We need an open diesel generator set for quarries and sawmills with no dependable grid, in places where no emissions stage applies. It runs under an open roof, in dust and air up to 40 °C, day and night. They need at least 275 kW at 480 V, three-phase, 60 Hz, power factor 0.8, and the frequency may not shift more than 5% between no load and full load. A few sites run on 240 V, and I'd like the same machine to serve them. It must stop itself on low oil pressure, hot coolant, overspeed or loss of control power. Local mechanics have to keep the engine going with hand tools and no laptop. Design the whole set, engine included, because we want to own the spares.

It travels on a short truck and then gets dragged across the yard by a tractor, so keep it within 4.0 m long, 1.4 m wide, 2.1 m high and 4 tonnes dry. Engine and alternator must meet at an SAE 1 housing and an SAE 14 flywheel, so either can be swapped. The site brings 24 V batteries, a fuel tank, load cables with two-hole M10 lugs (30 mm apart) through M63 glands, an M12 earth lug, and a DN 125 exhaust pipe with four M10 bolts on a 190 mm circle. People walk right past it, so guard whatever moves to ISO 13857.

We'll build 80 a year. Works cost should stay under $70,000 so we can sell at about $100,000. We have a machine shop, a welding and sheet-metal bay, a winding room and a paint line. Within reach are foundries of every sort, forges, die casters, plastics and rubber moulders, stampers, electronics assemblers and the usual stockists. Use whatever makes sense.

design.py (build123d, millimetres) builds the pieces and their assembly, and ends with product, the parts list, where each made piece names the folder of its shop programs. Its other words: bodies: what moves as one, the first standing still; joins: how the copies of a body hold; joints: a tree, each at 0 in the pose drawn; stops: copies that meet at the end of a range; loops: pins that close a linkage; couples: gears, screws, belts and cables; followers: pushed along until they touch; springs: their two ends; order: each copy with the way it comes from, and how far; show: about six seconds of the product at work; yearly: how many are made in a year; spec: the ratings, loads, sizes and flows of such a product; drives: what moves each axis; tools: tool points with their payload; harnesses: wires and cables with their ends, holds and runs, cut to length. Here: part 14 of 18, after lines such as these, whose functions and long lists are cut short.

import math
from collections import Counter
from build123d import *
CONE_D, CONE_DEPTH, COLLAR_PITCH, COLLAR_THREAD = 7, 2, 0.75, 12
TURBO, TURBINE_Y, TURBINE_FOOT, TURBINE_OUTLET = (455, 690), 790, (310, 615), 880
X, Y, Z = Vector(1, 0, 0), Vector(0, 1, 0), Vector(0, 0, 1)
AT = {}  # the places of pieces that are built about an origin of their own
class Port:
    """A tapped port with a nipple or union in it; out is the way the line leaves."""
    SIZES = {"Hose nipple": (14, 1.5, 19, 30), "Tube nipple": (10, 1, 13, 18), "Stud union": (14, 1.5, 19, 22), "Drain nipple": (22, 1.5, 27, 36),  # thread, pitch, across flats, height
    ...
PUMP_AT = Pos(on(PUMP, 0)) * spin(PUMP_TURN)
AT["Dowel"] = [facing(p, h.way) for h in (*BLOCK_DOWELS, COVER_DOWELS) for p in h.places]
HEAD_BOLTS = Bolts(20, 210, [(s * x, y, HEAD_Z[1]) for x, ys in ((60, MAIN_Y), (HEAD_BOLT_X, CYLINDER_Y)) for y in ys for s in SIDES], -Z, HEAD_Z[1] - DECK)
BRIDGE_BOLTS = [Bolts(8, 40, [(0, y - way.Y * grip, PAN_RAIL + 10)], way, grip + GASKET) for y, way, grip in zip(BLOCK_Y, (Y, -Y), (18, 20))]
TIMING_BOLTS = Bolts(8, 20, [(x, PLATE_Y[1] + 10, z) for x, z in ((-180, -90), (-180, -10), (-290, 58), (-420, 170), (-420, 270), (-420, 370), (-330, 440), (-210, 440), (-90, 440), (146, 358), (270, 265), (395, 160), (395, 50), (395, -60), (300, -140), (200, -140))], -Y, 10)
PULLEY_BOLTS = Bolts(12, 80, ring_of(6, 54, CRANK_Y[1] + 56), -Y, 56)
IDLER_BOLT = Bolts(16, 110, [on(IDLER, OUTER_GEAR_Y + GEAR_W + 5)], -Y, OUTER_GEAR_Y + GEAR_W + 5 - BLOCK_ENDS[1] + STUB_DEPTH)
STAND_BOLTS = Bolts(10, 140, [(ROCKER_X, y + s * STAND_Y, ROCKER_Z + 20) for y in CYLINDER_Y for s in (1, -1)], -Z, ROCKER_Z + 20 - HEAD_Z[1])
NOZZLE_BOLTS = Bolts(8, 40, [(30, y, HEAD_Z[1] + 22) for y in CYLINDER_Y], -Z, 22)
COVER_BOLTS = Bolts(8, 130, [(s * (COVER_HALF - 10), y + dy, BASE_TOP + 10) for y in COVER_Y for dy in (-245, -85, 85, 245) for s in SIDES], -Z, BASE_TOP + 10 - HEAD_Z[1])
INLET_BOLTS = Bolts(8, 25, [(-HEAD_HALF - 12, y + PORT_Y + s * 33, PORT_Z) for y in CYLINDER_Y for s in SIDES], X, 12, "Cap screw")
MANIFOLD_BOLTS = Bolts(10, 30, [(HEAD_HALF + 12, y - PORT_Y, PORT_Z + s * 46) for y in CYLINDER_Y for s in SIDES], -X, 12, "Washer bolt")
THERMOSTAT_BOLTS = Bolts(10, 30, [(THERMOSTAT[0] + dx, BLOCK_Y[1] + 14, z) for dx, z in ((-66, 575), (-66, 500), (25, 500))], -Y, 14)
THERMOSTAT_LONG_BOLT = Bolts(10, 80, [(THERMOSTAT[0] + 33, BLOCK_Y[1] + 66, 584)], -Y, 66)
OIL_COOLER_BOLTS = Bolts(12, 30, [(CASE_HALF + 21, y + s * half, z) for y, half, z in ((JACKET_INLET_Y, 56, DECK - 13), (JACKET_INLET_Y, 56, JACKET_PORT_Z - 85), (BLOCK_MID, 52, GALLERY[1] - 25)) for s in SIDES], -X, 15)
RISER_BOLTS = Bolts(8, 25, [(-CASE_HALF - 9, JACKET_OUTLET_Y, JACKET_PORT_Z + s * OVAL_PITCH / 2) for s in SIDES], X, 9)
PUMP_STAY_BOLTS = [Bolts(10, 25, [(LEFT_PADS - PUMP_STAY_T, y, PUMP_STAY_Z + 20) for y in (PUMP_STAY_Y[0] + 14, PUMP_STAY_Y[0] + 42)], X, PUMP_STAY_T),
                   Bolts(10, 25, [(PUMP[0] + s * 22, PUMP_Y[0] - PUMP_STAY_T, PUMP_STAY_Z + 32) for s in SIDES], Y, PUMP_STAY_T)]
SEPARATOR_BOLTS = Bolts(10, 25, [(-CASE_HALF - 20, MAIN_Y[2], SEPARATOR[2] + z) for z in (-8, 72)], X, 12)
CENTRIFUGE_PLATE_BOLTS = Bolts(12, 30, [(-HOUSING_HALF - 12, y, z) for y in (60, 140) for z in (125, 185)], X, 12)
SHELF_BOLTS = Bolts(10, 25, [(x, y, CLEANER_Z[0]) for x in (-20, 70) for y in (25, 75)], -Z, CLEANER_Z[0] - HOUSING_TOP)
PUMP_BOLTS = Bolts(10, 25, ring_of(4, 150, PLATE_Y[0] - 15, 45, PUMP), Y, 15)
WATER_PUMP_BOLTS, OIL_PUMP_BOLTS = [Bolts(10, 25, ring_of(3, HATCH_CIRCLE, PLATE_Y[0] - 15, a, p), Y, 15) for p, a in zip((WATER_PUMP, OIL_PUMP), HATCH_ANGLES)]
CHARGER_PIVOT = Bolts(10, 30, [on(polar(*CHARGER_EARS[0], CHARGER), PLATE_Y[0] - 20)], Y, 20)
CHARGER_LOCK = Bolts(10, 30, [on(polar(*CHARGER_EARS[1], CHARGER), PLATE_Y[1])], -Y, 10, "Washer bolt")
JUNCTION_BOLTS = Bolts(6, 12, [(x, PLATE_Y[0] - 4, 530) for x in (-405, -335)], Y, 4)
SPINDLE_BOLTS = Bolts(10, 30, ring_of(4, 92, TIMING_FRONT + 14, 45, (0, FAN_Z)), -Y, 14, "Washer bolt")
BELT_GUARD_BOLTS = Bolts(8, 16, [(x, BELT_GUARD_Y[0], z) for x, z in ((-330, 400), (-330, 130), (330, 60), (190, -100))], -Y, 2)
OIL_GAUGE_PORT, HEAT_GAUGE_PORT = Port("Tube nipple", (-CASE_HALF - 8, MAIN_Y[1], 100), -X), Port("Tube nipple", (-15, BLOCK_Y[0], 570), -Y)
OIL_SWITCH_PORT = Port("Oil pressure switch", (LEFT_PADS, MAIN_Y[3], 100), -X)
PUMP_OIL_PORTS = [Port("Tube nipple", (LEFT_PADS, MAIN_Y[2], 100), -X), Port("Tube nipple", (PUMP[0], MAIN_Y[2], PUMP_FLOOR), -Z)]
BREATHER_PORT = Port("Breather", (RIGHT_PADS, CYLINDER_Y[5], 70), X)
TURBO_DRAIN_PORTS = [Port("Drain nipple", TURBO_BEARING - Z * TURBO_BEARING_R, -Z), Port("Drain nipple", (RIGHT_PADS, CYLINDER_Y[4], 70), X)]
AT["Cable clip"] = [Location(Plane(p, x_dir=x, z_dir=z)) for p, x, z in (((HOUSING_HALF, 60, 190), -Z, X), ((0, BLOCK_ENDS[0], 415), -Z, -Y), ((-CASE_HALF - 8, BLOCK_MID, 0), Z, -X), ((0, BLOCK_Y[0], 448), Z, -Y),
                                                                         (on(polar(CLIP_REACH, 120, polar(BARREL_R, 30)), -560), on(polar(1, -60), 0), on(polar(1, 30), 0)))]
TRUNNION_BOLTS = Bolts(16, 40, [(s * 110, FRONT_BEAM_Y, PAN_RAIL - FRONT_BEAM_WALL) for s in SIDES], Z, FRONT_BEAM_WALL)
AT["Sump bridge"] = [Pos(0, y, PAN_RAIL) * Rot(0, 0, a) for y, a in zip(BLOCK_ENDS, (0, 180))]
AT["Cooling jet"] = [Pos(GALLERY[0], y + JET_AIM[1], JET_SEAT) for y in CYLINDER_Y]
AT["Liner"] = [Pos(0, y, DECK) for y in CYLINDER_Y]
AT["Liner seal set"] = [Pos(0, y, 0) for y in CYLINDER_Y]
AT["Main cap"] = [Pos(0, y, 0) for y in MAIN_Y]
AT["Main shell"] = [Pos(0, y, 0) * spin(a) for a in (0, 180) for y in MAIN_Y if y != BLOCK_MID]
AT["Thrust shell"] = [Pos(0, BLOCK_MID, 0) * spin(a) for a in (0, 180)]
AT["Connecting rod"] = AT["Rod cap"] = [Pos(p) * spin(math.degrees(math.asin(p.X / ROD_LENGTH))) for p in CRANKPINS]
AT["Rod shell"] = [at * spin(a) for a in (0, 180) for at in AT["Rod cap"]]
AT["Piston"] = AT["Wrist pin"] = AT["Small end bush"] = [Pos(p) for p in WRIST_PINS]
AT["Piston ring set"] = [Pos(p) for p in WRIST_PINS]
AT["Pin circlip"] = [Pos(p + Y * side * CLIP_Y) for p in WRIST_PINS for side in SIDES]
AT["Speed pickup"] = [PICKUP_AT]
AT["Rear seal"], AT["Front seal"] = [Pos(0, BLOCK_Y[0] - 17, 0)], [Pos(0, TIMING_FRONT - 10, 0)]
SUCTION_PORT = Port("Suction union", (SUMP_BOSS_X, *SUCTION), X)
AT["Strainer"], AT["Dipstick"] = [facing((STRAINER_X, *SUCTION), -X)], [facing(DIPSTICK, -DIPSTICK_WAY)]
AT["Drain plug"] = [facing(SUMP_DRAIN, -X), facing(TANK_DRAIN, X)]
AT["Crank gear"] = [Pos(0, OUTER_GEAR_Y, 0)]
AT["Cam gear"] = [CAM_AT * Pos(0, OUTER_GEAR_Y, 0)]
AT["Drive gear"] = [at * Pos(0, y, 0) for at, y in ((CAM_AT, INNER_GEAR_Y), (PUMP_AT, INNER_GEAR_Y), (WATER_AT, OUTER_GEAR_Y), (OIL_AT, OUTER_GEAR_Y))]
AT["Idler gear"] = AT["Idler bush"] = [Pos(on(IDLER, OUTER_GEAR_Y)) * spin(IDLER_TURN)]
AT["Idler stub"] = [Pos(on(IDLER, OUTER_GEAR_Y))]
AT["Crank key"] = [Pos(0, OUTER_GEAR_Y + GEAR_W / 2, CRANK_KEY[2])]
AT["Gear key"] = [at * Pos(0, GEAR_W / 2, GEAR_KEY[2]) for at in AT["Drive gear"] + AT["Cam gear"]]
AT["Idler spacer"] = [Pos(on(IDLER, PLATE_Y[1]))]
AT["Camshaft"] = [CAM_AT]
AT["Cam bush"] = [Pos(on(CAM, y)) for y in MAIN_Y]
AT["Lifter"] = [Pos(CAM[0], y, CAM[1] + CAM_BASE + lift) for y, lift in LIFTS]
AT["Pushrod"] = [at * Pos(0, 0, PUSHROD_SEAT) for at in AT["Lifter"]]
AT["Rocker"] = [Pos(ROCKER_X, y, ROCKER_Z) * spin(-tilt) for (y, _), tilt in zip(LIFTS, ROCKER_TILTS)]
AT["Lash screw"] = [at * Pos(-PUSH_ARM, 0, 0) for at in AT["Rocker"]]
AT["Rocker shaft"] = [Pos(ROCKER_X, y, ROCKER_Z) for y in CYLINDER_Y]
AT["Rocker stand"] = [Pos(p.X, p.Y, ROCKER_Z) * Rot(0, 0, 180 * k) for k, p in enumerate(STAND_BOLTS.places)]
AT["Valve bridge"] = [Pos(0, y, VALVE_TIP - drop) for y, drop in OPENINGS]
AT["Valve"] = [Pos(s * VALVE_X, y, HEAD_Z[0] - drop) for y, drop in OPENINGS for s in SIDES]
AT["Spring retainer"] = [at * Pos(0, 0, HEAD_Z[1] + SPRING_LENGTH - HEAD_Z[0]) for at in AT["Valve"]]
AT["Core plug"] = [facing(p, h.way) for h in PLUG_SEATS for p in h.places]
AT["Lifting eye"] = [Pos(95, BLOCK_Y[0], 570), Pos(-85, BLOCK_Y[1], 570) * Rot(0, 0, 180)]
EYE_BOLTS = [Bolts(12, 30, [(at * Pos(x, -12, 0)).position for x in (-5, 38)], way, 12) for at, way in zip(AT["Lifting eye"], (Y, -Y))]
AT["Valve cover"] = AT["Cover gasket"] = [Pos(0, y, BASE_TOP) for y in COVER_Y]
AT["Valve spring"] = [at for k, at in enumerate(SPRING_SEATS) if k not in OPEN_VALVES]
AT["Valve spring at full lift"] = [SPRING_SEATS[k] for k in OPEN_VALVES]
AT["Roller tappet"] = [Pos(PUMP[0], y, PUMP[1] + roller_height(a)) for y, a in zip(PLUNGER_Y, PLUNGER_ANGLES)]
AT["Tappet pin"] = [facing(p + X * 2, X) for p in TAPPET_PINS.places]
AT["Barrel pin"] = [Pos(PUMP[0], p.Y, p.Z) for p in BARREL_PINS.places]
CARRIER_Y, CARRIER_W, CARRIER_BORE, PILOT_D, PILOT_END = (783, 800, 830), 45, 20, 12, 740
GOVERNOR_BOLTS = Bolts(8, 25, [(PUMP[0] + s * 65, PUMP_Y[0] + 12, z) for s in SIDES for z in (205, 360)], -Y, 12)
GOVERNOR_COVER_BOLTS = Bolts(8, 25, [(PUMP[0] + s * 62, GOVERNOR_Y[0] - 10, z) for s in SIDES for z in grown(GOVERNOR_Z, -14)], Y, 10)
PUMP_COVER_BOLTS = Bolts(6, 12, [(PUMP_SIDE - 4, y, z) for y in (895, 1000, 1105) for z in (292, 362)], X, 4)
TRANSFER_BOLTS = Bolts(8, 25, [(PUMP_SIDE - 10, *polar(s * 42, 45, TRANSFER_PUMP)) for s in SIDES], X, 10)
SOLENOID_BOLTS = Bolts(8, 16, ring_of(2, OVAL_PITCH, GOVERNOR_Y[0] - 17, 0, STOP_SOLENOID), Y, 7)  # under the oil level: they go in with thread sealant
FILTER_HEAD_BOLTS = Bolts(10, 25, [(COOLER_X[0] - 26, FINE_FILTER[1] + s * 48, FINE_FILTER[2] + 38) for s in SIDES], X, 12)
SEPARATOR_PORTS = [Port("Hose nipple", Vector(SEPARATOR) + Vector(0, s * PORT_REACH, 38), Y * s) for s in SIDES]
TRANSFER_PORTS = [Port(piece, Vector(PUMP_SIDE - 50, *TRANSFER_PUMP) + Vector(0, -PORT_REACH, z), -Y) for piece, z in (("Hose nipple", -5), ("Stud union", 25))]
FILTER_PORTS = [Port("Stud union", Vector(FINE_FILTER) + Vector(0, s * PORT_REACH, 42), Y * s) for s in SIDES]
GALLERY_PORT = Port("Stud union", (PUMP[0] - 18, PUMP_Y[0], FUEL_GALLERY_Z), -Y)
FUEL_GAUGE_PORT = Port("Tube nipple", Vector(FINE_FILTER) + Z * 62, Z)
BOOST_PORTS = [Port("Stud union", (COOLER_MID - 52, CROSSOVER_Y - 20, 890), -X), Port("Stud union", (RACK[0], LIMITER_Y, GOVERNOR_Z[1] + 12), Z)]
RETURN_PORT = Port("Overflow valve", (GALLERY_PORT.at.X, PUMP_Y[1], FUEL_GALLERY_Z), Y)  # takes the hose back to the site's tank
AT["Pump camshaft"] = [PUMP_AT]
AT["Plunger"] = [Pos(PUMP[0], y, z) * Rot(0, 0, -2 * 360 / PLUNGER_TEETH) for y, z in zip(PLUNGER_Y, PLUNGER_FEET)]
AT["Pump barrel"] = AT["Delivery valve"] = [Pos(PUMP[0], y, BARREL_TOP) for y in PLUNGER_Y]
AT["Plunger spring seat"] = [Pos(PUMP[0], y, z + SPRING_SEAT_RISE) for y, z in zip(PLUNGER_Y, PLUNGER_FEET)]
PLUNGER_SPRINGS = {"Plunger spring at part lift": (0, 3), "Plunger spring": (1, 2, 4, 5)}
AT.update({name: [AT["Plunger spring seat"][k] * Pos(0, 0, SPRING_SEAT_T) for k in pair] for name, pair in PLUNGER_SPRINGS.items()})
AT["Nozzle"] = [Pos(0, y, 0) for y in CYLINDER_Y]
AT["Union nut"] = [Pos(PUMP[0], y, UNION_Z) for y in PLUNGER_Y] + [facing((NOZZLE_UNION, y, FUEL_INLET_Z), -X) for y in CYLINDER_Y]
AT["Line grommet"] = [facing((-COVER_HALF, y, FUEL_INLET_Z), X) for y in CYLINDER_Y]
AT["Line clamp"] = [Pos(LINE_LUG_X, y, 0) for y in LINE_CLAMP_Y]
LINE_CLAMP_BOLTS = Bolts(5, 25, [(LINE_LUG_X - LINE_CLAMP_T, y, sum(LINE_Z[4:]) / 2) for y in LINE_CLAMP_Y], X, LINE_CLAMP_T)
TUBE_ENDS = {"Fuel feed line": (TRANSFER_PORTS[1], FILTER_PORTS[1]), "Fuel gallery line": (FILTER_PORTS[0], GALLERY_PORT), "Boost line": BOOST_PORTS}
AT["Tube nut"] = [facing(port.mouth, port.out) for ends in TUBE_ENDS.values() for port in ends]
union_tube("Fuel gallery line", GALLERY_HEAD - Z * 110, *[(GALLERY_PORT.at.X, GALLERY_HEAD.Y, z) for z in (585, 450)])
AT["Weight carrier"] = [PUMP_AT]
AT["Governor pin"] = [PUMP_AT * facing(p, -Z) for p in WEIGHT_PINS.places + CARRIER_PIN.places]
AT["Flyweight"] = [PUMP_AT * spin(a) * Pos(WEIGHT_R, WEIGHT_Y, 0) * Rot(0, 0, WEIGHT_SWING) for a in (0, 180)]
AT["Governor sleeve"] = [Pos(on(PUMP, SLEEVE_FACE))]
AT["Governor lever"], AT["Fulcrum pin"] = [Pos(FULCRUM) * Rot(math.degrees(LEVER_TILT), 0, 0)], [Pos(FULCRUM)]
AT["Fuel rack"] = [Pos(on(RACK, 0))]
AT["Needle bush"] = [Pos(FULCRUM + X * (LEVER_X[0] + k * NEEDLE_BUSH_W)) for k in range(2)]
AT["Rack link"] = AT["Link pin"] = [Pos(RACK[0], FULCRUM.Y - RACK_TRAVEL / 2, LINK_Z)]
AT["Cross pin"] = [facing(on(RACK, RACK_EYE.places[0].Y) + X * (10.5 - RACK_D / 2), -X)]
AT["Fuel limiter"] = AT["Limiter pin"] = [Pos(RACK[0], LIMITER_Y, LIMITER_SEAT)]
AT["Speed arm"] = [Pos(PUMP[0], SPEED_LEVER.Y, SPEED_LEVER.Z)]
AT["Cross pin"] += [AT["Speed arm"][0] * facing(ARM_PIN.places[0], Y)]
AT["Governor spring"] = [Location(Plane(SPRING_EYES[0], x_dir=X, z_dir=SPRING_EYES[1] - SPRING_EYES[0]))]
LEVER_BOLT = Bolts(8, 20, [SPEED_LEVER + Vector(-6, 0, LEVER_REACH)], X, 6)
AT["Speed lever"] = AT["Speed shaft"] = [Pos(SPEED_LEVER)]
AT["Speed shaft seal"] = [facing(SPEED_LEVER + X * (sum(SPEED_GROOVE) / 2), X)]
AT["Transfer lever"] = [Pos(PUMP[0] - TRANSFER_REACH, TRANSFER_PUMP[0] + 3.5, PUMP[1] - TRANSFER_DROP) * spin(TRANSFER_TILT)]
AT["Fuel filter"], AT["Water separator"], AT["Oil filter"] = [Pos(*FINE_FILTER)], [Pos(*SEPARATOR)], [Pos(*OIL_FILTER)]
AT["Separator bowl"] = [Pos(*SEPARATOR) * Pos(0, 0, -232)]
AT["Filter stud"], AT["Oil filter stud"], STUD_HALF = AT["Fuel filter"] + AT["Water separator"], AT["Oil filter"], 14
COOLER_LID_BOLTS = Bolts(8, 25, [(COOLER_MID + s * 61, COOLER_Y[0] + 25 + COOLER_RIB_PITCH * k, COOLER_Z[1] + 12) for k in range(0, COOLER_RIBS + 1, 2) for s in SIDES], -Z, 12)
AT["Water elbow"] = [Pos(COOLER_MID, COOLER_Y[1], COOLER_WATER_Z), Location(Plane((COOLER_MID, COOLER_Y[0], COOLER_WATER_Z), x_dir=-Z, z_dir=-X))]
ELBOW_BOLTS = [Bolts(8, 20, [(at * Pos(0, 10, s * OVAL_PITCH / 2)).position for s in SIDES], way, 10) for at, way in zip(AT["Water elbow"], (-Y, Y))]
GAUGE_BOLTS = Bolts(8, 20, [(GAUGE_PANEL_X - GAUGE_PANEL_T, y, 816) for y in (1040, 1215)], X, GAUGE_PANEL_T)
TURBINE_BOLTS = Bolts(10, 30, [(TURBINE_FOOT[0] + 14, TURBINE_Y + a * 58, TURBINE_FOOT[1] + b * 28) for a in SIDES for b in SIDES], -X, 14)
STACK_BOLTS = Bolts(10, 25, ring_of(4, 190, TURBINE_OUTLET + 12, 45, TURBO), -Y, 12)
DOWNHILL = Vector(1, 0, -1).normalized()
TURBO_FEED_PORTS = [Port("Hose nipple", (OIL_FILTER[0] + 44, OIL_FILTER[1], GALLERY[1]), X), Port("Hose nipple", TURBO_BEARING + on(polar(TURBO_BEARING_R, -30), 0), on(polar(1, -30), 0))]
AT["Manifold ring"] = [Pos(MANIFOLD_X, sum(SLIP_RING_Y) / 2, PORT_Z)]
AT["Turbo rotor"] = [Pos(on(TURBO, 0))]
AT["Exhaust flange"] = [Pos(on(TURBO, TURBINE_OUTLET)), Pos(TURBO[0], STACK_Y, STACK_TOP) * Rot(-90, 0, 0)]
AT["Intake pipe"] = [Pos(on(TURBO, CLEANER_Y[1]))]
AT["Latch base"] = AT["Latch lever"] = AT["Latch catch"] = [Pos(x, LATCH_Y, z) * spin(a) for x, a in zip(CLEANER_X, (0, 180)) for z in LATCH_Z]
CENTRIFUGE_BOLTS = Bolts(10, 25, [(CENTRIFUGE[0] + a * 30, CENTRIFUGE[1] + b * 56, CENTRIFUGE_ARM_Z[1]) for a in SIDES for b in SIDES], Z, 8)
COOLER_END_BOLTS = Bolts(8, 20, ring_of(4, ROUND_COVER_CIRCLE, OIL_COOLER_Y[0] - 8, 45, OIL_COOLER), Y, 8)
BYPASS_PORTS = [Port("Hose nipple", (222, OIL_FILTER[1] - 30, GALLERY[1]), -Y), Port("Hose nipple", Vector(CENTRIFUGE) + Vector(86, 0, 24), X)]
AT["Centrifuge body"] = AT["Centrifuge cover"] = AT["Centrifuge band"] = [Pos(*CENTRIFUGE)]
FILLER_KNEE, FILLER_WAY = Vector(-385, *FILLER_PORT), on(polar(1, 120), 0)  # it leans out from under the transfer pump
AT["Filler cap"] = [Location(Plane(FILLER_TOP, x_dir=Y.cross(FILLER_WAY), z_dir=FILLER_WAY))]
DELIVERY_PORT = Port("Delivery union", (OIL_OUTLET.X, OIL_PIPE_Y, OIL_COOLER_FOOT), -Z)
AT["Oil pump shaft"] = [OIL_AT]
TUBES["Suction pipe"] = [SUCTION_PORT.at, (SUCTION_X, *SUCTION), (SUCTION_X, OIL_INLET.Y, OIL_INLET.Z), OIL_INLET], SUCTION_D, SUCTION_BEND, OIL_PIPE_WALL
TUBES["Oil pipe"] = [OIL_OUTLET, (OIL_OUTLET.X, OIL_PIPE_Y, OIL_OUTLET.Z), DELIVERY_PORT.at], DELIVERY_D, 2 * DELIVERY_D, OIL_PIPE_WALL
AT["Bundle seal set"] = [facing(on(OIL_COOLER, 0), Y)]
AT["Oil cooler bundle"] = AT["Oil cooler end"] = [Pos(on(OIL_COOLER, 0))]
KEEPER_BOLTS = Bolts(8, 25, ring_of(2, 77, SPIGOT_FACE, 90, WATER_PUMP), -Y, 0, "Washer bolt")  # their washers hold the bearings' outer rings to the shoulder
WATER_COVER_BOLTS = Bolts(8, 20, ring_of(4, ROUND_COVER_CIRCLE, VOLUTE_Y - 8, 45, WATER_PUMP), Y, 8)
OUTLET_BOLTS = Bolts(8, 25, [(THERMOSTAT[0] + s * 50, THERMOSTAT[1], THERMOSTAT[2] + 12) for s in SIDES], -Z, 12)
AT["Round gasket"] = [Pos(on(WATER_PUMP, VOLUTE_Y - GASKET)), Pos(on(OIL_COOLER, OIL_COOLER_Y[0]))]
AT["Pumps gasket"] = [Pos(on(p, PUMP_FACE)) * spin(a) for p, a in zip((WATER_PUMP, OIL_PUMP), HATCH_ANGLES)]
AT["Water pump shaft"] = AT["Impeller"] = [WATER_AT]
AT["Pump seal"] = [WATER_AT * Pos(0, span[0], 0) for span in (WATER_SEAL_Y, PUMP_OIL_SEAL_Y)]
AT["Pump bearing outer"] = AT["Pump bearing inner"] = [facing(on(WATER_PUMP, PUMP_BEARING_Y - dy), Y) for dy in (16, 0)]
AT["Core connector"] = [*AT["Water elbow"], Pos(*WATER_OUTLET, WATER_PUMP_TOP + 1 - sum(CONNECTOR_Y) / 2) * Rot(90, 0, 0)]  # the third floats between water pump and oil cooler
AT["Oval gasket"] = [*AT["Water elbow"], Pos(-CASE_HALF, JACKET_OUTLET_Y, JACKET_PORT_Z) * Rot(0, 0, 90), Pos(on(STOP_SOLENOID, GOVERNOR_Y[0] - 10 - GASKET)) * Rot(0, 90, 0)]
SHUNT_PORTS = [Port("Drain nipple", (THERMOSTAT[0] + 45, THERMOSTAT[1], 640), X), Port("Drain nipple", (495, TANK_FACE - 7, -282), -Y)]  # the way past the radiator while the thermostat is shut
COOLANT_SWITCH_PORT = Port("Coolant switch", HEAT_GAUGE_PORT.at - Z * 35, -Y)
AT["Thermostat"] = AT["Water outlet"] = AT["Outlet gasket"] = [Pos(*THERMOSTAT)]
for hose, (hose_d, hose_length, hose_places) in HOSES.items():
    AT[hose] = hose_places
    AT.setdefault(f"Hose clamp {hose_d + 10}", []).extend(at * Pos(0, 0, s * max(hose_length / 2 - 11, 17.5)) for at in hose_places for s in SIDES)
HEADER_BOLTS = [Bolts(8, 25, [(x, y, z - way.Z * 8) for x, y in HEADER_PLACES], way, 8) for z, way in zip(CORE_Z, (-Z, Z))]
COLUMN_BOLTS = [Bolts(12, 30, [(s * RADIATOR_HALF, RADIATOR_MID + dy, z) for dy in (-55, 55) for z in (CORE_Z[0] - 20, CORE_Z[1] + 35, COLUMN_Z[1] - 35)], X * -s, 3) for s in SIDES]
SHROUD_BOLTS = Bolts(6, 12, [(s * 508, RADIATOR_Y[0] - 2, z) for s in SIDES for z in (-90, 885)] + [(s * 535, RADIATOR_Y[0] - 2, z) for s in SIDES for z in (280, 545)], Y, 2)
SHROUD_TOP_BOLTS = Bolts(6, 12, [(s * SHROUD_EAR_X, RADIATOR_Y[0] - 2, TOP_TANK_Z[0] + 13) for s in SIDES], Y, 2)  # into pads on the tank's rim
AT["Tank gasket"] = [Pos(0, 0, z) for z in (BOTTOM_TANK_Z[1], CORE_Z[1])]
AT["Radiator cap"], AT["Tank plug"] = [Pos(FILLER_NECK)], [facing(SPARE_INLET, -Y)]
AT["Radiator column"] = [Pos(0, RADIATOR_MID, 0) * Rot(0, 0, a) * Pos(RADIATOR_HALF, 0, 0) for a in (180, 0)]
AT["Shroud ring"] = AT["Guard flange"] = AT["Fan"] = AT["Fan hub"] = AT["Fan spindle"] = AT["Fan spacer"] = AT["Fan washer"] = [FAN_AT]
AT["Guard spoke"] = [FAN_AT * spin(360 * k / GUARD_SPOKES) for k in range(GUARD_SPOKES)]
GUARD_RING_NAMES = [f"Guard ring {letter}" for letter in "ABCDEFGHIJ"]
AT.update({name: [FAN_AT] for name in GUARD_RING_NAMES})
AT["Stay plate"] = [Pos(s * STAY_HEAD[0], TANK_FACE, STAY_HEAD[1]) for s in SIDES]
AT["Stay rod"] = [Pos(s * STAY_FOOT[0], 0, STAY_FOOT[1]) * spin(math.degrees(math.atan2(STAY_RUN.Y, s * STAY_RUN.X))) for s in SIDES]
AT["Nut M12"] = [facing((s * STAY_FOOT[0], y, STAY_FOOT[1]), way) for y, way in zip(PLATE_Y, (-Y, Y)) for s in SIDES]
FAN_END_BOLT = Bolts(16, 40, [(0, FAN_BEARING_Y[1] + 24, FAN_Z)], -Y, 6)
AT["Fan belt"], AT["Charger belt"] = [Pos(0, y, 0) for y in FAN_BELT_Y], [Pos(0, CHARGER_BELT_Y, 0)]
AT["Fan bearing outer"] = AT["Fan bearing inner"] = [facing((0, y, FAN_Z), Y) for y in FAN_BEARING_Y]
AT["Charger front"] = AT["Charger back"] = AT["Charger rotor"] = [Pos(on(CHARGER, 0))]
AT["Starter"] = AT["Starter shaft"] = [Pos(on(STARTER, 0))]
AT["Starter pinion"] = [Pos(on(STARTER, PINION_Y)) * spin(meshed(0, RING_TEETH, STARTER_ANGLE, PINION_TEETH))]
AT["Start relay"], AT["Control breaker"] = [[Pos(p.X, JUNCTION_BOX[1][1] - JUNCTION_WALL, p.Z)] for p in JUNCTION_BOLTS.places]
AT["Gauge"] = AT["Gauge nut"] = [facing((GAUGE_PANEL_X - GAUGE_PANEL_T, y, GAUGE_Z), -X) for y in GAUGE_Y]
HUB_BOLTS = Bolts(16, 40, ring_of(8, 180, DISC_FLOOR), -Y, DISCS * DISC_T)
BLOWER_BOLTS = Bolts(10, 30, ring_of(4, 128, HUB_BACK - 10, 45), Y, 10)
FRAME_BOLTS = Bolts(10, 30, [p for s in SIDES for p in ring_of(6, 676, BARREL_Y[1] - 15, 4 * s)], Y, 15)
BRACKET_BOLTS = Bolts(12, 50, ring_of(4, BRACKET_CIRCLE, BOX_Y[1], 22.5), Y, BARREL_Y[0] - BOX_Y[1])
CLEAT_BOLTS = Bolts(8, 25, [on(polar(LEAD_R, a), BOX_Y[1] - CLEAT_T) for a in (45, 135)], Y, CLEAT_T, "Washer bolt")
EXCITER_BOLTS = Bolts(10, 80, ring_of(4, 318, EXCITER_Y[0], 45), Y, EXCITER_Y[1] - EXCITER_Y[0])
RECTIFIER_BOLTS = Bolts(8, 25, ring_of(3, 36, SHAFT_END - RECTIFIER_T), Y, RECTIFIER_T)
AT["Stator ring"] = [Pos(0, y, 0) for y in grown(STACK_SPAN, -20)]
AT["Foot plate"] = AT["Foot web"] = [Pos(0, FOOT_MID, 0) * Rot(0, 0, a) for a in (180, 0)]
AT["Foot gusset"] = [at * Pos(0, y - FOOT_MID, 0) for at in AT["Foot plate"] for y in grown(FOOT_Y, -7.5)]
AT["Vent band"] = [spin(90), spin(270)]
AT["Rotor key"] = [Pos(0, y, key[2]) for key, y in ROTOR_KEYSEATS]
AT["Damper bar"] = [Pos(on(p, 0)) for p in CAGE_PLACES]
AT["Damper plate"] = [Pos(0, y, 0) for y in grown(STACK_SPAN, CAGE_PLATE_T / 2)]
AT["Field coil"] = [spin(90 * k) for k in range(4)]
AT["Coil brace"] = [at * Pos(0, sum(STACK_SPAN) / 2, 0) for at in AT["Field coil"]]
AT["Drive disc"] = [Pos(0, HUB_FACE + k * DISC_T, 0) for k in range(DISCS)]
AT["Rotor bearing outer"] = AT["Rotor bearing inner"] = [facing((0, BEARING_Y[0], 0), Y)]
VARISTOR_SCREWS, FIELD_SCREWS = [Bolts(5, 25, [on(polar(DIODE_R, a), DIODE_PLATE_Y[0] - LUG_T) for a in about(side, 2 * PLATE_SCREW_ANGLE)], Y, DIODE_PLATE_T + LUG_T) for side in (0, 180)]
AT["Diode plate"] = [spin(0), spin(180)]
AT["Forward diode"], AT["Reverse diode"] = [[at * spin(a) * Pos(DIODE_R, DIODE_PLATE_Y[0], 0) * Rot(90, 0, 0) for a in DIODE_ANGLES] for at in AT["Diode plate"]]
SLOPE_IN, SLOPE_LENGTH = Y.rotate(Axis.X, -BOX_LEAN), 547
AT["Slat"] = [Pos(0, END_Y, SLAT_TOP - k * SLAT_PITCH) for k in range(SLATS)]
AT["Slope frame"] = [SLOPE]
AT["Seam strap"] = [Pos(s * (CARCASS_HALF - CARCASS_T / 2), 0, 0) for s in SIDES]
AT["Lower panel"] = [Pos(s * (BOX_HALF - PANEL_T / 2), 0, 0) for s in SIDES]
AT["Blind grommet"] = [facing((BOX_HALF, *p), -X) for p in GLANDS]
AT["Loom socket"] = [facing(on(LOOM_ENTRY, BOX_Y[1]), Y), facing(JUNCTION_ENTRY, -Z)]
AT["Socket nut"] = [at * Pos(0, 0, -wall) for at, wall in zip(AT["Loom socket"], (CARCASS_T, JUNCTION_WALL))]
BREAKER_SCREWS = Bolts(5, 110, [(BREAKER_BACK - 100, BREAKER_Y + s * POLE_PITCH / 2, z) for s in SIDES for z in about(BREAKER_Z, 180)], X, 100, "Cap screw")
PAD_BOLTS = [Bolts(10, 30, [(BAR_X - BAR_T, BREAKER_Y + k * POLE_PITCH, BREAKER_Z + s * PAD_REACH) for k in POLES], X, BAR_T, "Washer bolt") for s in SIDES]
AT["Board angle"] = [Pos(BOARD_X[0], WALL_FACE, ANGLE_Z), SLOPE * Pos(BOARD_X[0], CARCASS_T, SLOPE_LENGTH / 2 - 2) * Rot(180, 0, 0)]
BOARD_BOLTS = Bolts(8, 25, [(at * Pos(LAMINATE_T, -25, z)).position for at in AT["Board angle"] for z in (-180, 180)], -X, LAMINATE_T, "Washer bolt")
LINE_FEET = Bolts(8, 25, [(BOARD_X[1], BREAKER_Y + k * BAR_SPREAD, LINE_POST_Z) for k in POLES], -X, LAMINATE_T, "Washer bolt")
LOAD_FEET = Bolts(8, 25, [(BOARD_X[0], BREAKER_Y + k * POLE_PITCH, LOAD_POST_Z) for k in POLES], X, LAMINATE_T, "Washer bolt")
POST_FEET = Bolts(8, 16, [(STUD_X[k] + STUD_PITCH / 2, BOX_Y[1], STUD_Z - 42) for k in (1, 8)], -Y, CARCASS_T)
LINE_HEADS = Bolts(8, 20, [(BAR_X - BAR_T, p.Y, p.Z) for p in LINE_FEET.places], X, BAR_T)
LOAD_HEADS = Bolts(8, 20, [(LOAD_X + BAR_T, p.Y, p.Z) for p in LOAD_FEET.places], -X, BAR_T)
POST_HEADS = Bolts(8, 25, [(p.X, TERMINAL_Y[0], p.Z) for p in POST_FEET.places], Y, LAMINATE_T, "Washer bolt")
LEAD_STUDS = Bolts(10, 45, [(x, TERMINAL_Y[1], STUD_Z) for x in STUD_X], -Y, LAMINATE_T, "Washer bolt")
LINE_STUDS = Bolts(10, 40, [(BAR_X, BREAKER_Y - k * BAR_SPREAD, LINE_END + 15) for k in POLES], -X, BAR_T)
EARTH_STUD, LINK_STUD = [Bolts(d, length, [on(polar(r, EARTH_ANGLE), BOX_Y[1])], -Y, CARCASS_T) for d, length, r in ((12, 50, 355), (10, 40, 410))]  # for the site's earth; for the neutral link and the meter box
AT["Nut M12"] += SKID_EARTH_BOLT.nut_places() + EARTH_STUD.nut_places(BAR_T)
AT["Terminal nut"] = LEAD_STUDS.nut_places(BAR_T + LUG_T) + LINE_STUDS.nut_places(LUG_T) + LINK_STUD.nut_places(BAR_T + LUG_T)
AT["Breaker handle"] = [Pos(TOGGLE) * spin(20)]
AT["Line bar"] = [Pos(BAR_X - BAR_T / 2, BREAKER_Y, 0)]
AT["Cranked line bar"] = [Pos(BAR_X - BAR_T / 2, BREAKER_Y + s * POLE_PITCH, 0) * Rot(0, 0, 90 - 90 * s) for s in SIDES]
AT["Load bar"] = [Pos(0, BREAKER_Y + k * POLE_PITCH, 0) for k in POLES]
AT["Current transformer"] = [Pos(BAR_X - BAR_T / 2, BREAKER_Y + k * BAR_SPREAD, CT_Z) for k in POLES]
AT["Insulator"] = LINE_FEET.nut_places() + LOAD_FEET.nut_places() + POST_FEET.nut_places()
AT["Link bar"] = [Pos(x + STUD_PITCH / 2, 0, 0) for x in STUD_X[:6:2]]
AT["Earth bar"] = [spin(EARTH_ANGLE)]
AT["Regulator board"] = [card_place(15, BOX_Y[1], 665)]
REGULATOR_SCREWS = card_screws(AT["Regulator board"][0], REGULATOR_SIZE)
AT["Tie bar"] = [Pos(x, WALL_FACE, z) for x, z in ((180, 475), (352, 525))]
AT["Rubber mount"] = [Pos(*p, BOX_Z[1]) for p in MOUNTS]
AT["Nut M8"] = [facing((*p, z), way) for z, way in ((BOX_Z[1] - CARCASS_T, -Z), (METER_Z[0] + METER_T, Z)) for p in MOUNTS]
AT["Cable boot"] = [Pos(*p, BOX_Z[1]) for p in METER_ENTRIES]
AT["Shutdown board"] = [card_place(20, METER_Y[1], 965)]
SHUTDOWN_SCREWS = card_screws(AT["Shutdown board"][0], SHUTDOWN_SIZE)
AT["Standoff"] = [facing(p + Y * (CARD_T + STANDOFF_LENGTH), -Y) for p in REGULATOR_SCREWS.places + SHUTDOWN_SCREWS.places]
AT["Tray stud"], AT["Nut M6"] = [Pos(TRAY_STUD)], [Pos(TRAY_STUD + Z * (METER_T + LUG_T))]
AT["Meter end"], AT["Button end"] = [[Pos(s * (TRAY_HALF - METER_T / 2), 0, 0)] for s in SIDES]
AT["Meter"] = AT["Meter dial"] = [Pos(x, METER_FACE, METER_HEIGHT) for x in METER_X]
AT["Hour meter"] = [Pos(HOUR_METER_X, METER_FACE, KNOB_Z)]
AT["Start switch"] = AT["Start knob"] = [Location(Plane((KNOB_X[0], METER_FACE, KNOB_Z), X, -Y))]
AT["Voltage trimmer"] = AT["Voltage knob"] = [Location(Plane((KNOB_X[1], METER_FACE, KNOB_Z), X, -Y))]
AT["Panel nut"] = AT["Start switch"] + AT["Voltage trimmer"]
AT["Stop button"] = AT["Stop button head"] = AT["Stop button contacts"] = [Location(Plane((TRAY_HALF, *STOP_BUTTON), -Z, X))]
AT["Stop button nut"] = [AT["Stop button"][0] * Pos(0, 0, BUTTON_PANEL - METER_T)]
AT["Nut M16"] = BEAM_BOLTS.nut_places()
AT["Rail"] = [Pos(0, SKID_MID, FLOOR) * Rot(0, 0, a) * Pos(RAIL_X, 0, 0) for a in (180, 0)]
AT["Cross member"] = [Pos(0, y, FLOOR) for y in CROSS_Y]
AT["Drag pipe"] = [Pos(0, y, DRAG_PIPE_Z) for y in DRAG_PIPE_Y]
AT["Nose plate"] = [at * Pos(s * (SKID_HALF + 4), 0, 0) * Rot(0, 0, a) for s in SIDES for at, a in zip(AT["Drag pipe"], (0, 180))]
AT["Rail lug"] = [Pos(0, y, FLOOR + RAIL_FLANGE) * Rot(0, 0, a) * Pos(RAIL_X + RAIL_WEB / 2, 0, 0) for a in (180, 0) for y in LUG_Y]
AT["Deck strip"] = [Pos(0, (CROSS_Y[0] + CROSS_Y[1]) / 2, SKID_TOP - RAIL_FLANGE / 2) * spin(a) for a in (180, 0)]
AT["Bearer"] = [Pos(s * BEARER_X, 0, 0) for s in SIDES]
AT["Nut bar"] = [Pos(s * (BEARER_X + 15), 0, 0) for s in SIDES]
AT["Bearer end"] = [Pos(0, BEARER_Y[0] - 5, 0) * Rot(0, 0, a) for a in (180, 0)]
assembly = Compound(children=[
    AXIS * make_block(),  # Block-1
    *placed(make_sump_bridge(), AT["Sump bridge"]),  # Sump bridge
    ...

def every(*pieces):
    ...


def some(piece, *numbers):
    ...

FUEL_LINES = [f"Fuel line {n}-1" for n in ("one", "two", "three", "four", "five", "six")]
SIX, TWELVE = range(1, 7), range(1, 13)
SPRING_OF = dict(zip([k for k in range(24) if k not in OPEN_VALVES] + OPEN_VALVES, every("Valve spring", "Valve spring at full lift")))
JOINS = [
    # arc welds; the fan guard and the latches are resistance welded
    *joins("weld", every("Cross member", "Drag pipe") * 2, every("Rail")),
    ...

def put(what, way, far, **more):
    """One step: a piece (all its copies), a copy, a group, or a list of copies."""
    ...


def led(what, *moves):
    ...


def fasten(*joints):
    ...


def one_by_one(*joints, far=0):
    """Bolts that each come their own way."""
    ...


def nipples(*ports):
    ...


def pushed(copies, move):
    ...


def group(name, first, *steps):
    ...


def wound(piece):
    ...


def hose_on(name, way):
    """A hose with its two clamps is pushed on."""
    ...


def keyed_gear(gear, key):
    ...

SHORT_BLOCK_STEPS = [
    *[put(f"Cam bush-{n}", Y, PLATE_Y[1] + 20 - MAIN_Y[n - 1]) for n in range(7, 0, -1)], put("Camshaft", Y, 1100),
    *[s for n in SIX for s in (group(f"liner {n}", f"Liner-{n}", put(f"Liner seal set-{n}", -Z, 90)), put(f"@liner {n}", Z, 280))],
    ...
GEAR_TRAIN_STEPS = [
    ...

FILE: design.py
    group("injection pump", "Pump housing", put("Pump camshaft", Y, 560), put("Tappet pin", -X, 75), put("Roller tappet", Z, 170),
          group("rack", "Fuel rack", put("Cross pin-1", -X, 15)), put("@rack", -Y, 280), put("Plunger", Z, 170), put("Plunger spring seat", Z, 170), put(every(*PLUNGER_SPRINGS), Z, 170), put("Barrel pin", X, 45), put("Pump barrel", Z, 90), put("Delivery valve", Z, 30),
          put("Weight carrier", -Y, 95), put("Governor pin-3", -Plane(PUMP_AT).z_dir, CARRIER_W + 2),
          *[s for n in (1, 2) for s in (put(f"Flyweight-{n}", -Y, 65), put(f"Governor pin-{n}", -Plane(PUMP_AT).z_dir, CARRIER_W + 2))], put("Governor sleeve", -Y, 50),
          group("governor", "Governor housing", led(every("Fuel limiter", "Limiter pin"), -Z * 30, -Y * 240)),
          put("Governor gasket", -Y, 230), put("@governor", -Y, 230), *fasten(GOVERNOR_BOLTS),
          group("governor lever", "Governor lever", put("Needle bush-1", -X, 15), put("Needle bush-2", X, 15)), led("@governor lever", -Z * 12, -Y * 100, Z * 12, -Y * 170), put("Fulcrum pin", X, 100), led("Rack link", X * 10, Z * 6, -Y * 400), led("Link pin", X * 15, -Y * 250),
          group("speed lever", "Speed shaft", put("Speed lever", -X, 20), put("Speed shaft seal", X, 95)), put("@speed lever", -X, 110), *fasten(LEVER_BOLT),
          led("Speed arm", X * 22, -Y * 160), put("Cross pin-2", -Y, 160), {"put": every("Governor spring"), "in_place": "threaded"},
          put("Governor cover gasket", -Y, 20), put("Governor cover", -Y, 20), *fasten(GOVERNOR_COVER_BOLTS), put("Oval gasket-4", -Y, 20), put(every("Stop solenoid", "Stop rod"), -Y, 255), *fasten(SOLENOID_BOLTS),
          put("Pump side gasket", -X, 20), put("Pump side cover", -X, 20), *fasten(PUMP_COVER_BOLTS), put(every("Transfer pump", "Transfer lever"), -X, 85), *fasten(TRANSFER_BOLTS), put("Pump flange gasket", Y, 50)),
    led("@injection pump", -Y * 45, -X * 320), *one_by_one(PUMP_BOLTS), put("Pump stay", -Z, 20), *fasten(*PUMP_STAY_BOLTS),
    put("Pumps gasket", -Y, 20), group("oil pump", every("Oil pump", "Oil pump shaft"), *keyed_gear("Drive gear-4", 4)), put("@oil pump", -Y, 80), *one_by_one(OIL_PUMP_BOLTS),
    group("water pump", "Water pump housing", put("Pump seal-1", -Y, 70), put("Pump seal-2", Y, 40),
          group("water pump shaft", "Water pump shaft", *[put([f"Pump bearing outer-{n}", f"Pump bearing inner-{n}"], -Y, 90) for n in (2, 1)]), put("@water pump shaft", Y, 90), *fasten(KEEPER_BOLTS), *keyed_gear("Drive gear-3", 3),
          put("Impeller", -Y, 60), put("Round gasket-1", -Y, 20), put("Water pump cover", -Y, 20), *fasten(WATER_COVER_BOLTS)),
    put("@water pump", -Y, 80), put(WATER_PUMP_BOLTS.names[0], -Y, 27), *[led(name, -Y * 220, X * 450) for name in WATER_PUMP_BOLTS.names[1:]], put("Core connector-3", Z, 30), put("Oil pipe", -Y, 30), put("Suction pipe", X, 200),
    *keyed_gear("Drive gear-1", 1), *keyed_gear("Drive gear-2", 2), put("Crank key", Z, 12), put("Crank gear", Y, 85), *keyed_gear("Cam gear", 5),
    put("Idler spacer", Y, 70), group("idler", "Idler gear", put("Idler bush", Y, 35), put("Idler stub", Y, 90)), put("@idler", Y, 60), *fasten(IDLER_BOLT),
    put("Timing gasket", Y, 120), group("timing cover", "Timing cover", put("Front seal", Y, 20)), put("@timing cover", Y, 120), *fasten(TIMING_BOLTS, BRIDGE_BOLTS[1]), put("Front beam", -Z, 30), *one_by_one(TRUNNION_BOLTS, far=195),
    group("oil cooler", "Oil cooler housing", group("bundle", "Oil cooler bundle", put("Bundle seal set", Y, 545)), put("@bundle", -Y, 700),
          put("Round gasket-2", -Y, 20), put("Oil cooler end", -Y, 20), *fasten(COOLER_END_BOLTS), put("Oil filter stud", -Z, 16), *nipples(DELIVERY_PORT)),
    put(every("Water port gasket", "Oil port gasket"), X, 20), put("@oil cooler", Z, 30), *one_by_one(OIL_COOLER_BOLTS), put("Oil filter", -Z, 20),
    put(every("Charger front", "Charger back", "Charger rotor"), -Y, 200), *fasten(CHARGER_PIVOT, CHARGER_LOCK),
]
HEAD_STEPS = [
    put("Spacer gasket", Z, 350), put("Spacer plate", Z, 350), put("Head gasket", Z, 350), put("Ferrule set", Z, 20),
    group("head", "Cylinder head", put(some("Core plug", 1, 2, 3), -Y, 12), put(some("Core plug", 4, 5, 6), X, 12), put("Bridge dowel", Z, 25), put("Seat insert set", -Z, 15), put("Valve", -Z, 250), put(list(SPRING_OF.values()), Z, 90),
          put("Spring retainer", Y, 22, aside=pushed(list(SPRING_OF.values()), -Z * 12))), put("@head", Z, 350), *fasten(HEAD_BOLTS),
    put("Nozzle", Z, 260), *fasten(NOZZLE_BOLTS), put("Valve bridge", Z, 60), put("Pushrod", Z, 450),
    *[s for n in SIX for s in (
        group(f"rocker shaft {n}", f"Rocker shaft-{n}", *[step for k, way in ((2 * n - 1, Y), (2 * n, -Y)) for step in (
            put(f"Rocker-{k}", way, 60), put(f"Rocker stand-{k}", way, 25), put(f"Lash screw-{k}", Plane(AT["Rocker"][k - 1]).z_dir, 40))]),
        put(f"@rocker shaft {n}", Z, 130))], *fasten(STAND_BOLTS),
    put("Base gasket", Z, 160), group("rocker base", "Rocker base", put("Line grommet", -X, 15)), put("@rocker base", Z, 160),
    led(list(FUEL_LINES), (Z - X) * CONE_DEPTH, -X * 130), *[{"put": some("Union nut", n, n + 6), "along": FUEL_LINES[n - 1]} for n in SIX],
    put("Cover gasket", Z, 60), put("Valve cover", Z, 60), *fasten(COVER_BOLTS), put("Lifting eye-1", -Y, 20), put("Lifting eye-2", Y, 20), *fasten(*EYE_BOLTS),
]
DRESSING_STEPS = [
    put("Oval gasket-3", -X, 20), group("water riser", "Water riser", put("Riser flange", X, 15)), put("@water riser", -X, 20), *fasten(RISER_BOLTS), *hose_on("Riser hose-1", Z),
    group("aftercooler", "Aftercooler housing", put("Aftercooler core", Z, 180), put("Aftercooler gasket", Z, 20), put("Aftercooler lid", Z, 20), *fasten(COOLER_LID_BOLTS),
          *[put(f"{piece}-{n}", way, far) for n, way in ((1, Y), (2, -Y)) for piece, far in (("Core connector", 40), ("Oval gasket", 20), ("Water elbow", 20))], *fasten(*ELBOW_BOLTS)),
    put("Inlet gasket", -X, 20), put("@aftercooler", Z, 350), led(INLET_BOLTS.names[::2], -X * 27, Z * 103, -Y * 15, -X * 150), led(INLET_BOLTS.names[1::2], -X * 27, Z * 103, -X * 150), put("Line clamp", -X, 20), *fasten(LINE_CLAMP_BOLTS), *hose_on("Return hose-1", X),
    put("Thermostat gasket", Y, 20), group("thermostat", "Thermostat housing", put("Thermostat", Z, 40), put("Outlet gasket", Z, 20), put("Water outlet", Z, 20), *fasten(OUTLET_BOLTS)), put("@thermostat", X, 35), *fasten(THERMOSTAT_BOLTS, THERMOSTAT_LONG_BOLT),
    put("Manifold gasket", X, 20), group("manifold", "Rear manifold", put("Manifold ring", Y, 15), put("Exhaust manifold", Y, 40)), put("@manifold", X, 20),
    *one_by_one(MANIFOLD_BOLTS), *hose_on("Charge hose-1", X), put("Crossover pipe", X, 30), *hose_on("Charge hose-2", DOWNHILL),
    put(every("Turbine housing", "Compressor housing", "Turbo rotor"), DOWNHILL, 40), *fasten(TURBINE_BOLTS), group("exhaust elbow", "Exhaust elbow", put("Exhaust flange-1", -Y, 20), put("Exhaust flange-2", Z, 20)), put("@exhaust elbow", Y, 20),
    *[led(name, Y * 27, X * 2 * round(p.X - TURBO[0])) for name, p in zip(STACK_BOLTS.names, STACK_BOLTS.places)], *hose_on("Intake hose-1", -Y),
    group("air cleaner", "Cleaner shell", put("Cleaner back", Y, 20), put("Intake pipe", Y, 20), put("Cleaner shelf", -Z, 20),
          *[put([f"Latch base-{n}", f"Latch lever-{n}"], -X if n < 4 else X, 20) for n in SIX]), put("@air cleaner", -Y, 40), *fasten(SHELF_BOLTS), put("Air element", -Y, 180),
    group("cleaner lid", "Cleaner lid", put(every("Latch catch")[:3], -X, 20), put(every("Latch catch")[3:], X, 20)), put("@cleaner lid", -Y, 100, aside=pushed(every("Latch lever")[:3], -X * 12) | pushed(every("Latch lever")[3:], X * 12)),
    put("Filter head", -X, 20), *fasten(FILTER_HEAD_BOLTS), put("Separator head", -X, 20), *fasten(SEPARATOR_BOLTS), put("Filter stud", -Z, 16),
    put("Fuel filter", -Z, 20), put(every("Water separator", "Separator bowl"), -Z, 20),
    put("Oil filler", -X, 25), put("Filler cap", FILLER_WAY, 22),
    group("centrifuge", "Centrifuge plate", put("Centrifuge arm", -X, 20), put("Centrifuge seat", Z, 20), put("Centrifuge drain", -Z, 135),
          put(every("Centrifuge body", "Centrifuge cover", "Centrifuge band"), Z, 20), *fasten(CENTRIFUGE_BOLTS)), put("@centrifuge", -X, 30), *fasten(CENTRIFUGE_PLATE_BOLTS),
    group("junction box", "Junction box", put("Loom socket-2", -Z, 30), led("Socket nut-2", Z * 45, -Y * 60)), put("@junction box", -Y, 20),
    put(every("Start relay", "Control breaker"), -Y, 60), *one_by_one(JUNCTION_BOLTS, far=80),
    group("gauges", "Gauge panel", put("Gauge", -X, 50), put("Gauge nut", X, 50)), put("@gauges", -X, 20), *fasten(GAUGE_BOLTS),
    *nipples(*[port for port in Port.every if port not in (SUCTION_PORT, DELIVERY_PORT, SHUNT_PORTS[1])]),
    *[s for n, tube in enumerate(every(*TUBE_ENDS), 1) for s in (put(tube, -X, 130), {"put": some("Tube nut", 2 * n - 1, 2 * n), "along": tube})],
]

FRONT_END_STEPS = [
    put("Fan spindle", Y, 20), *fasten(SPINDLE_BOLTS),
    group("belt guard", "Belt guard screen", put("Belt guard hood", Y, 20), put("Belt guard floor", -Z, 20)), put("@belt guard", Y, 230), *fasten(BELT_GUARD_BOLTS),
    put("Damper", Y, 220), put("Crank pulley", Y, 210), *fasten(PULLEY_BOLTS),
    group("fan hub", "Fan hub", put(["Fan bearing outer-1", "Fan bearing inner-1"], -Y, 30), put("Fan spacer", Y, 170), put(["Fan bearing outer-2", "Fan bearing inner-2"], Y, 80)),
    put("@fan hub", Y, 145), put("Fan washer", Y, 60), *fasten(FAN_END_BOLT), wound("Charger belt"), wound("Fan belt"),  # the belts are laid on slack, then tightened
    group("fan guard", GUARD_RING_NAMES[0], put("Guard spoke", -Y, 20), *[put(name, Y, 110) for name in GUARD_RING_NAMES[1:]], put("Guard flange", Y, 20)),
]
ALTERNATOR = group(
    "alternator", "Barrel", put("Barrel flange", Y, 20), put("Barrel end ring", -Y, 25), put("Stator ring", Y, 680),
    *[s for n, way in ((1, -X), (2, X)) for s in (group(f"foot {n}", f"Foot plate-{n}", put(f"Foot web-{n}", Z, 20), put(some("Foot gusset", 2 * n - 1, 2 * n), Z, 130)), put(f"@foot {n}", (way - Z).normalized(), 40))],
    group("stator", "Stator core", wound("Stator winding")), put("@stator", Y, 760), put("Air baffle", Y, 20),
    group("rotor", "Rotor shaft", put("Rotor key", Z, 20), group("poles", "Rotor core", put("Damper bar", -Y, 440), put("Damper plate-1", -Y, 20), put("Damper plate-2", Y, 20)),
          put("@poles", -Y, 890), wound("Field coil"), put("Coil brace", -Y, 265), put(every("Rotor bearing outer", "Rotor bearing inner"), -Y, 215),
          group("hub", "Drive hub", put("Rotor fan", -Y, 40), *fasten(BLOWER_BOLTS)), put("@hub", Y, 210), *[put(name, Y, 15) for name in every("Drive disc")], *fasten(HUB_BOLTS)),
    put("@rotor", Y, 1050), put("Adaptor", Y, 240), *fasten(FRAME_BOLTS), put("End bracket", -Y, 230), *fasten(BRACKET_BOLTS), put("Lead cleat", -Y, 20), *fasten(CLEAT_BOLTS),
    group("exciter armature", "Exciter armature", wound("Exciter winding")), put("@exciter armature", -Y, 145),
    group("rectifier", "Rectifier hub", put("Diode plate", -Y, 20), put(every("Forward diode", "Reverse diode"), -Y, 15), put("Varistor", -Y, 20), *fasten(VARISTOR_SCREWS, FIELD_SCREWS)), put("@rectifier", -Y, 20), *fasten(RECTIFIER_BOLTS),
    group("exciter field", "Exciter field core", wound("Exciter field winding")), put("@exciter field", -Y, 165), *fasten(EXCITER_BOLTS))
RADIATOR = group(
    "radiator", "Radiator core", put("Tank gasket-1", -Z, 20), put("Tank gasket-2", Z, 20), put("Bottom tank", -Z, 20), put("Top tank", Z, 20), *[put(j.names[side::2], -j.ways[0], 27) for j in HEADER_BOLTS for side in (0, 1)], *nipples(SHUNT_PORTS[1]),
    put("Radiator column-1", -X, 100), put("Radiator column-2", X, 100), *fasten(*COLUMN_BOLTS),
    group("shroud", "Shroud", put("Shroud ring", Y, 20)), put("@shroud", -Y, 120), *fasten(SHROUD_BOLTS, SHROUD_TOP_BOLTS), put("Radiator cap", Z, 20), put("Tank plug", -Y, 20), put("Drain plug-2", X, 20))
TERMINAL_BOX = group(
    "terminal box", "Box back", put(every("Standoff")[:4], Y, 20), put("Board angle-1", -Y, 20), put("Tie bar", -Y, 20), put("Box floor", -Z, 40), put("Seam strap", -Y, 20), put("Breaker strap", -Y, 20),
    group("louvre", "Louvre frame", *[put(name, Y, 40) for name in every("Slat")]), put("@louvre", -Y, 40), group("slope", "Slope frame", put("Board angle-2", SLOPE_IN, 20)), put("@slope", -Y, 40), put("Box roof", Z, 40),
    put("Loom socket-1", Y, 30), led("Socket nut-1", -Y * 60, Z * 70), led("Earth bar-1", -Y * 60, Z * 130), *fasten(EARTH_STUD, LINK_STUD), led("Nut M12-6", -Y * 60, Z * 70),
    put("Regulator board", -Y, 20), *fasten(REGULATOR_SCREWS),
    group("switchgear", "Breaker board", put(every("Insulator")[:3], -X, 20), put(every("Insulator")[3:6], X, 20), *fasten(LINE_FEET, LOAD_FEET), put(every("Breaker", "Breaker handle"), -X, 20), *fasten(BREAKER_SCREWS),
          *[s for n, bar in enumerate(("Cranked line bar-1", "Line bar-1", "Cranked line bar-2"), 1) for s in (group(f"line bar {n}", bar, put(f"Current transformer-{n}", -Z, 150), put(LINE_STUDS.names[-n], X, 45)), put(f"@line bar {n}", -X, 120))],
          put("Load bar", Z, 380), *fasten(*PAD_BOLTS, LINE_HEADS, LOAD_HEADS)),
    led("@switchgear", X * 150, -Z * 13, -Y * 480), *one_by_one(BOARD_BOLTS), put(every("Insulator")[6:], -Y, 20), *fasten(POST_FEET),
    group("terminal board", "Terminal board", put(every("Link bar", "Neutral bar"), -Y, 20), *fasten(LEAD_STUDS)), led("@terminal board", -Y * 90, X * 620), *fasten(POST_HEADS))
METER_BOX = group(
    "meter box", "Meter tray", put(every("Standoff")[4:], Y, 20), put("Tray stud", -Z, 15), put("Meter end", -X, 20), put("Tie rod", X, 20), put("Button end", X, 20),
    led("Shutdown board-1", -Y * 5, Z * 150), *[led(name, -Y * 40, Z * 150) for name in SHUTDOWN_SCREWS.names],
    *[put([f"Meter-{n}", f"Meter dial-{n}"], -Y, 70) for n in (1, 2, 3)], put("Hour meter", -Y, 70),
    put(every("Start switch", "Start knob"), -Y, 60), put(every("Voltage trimmer", "Voltage knob"), -Y, 60), put("Panel nut", Y, 80),
    put(every("Stop button", "Stop button head"), X, 20), put("Stop button nut", -X, 20), led("Stop button contacts-1", -X * 20, Y * 30, Z * 210))
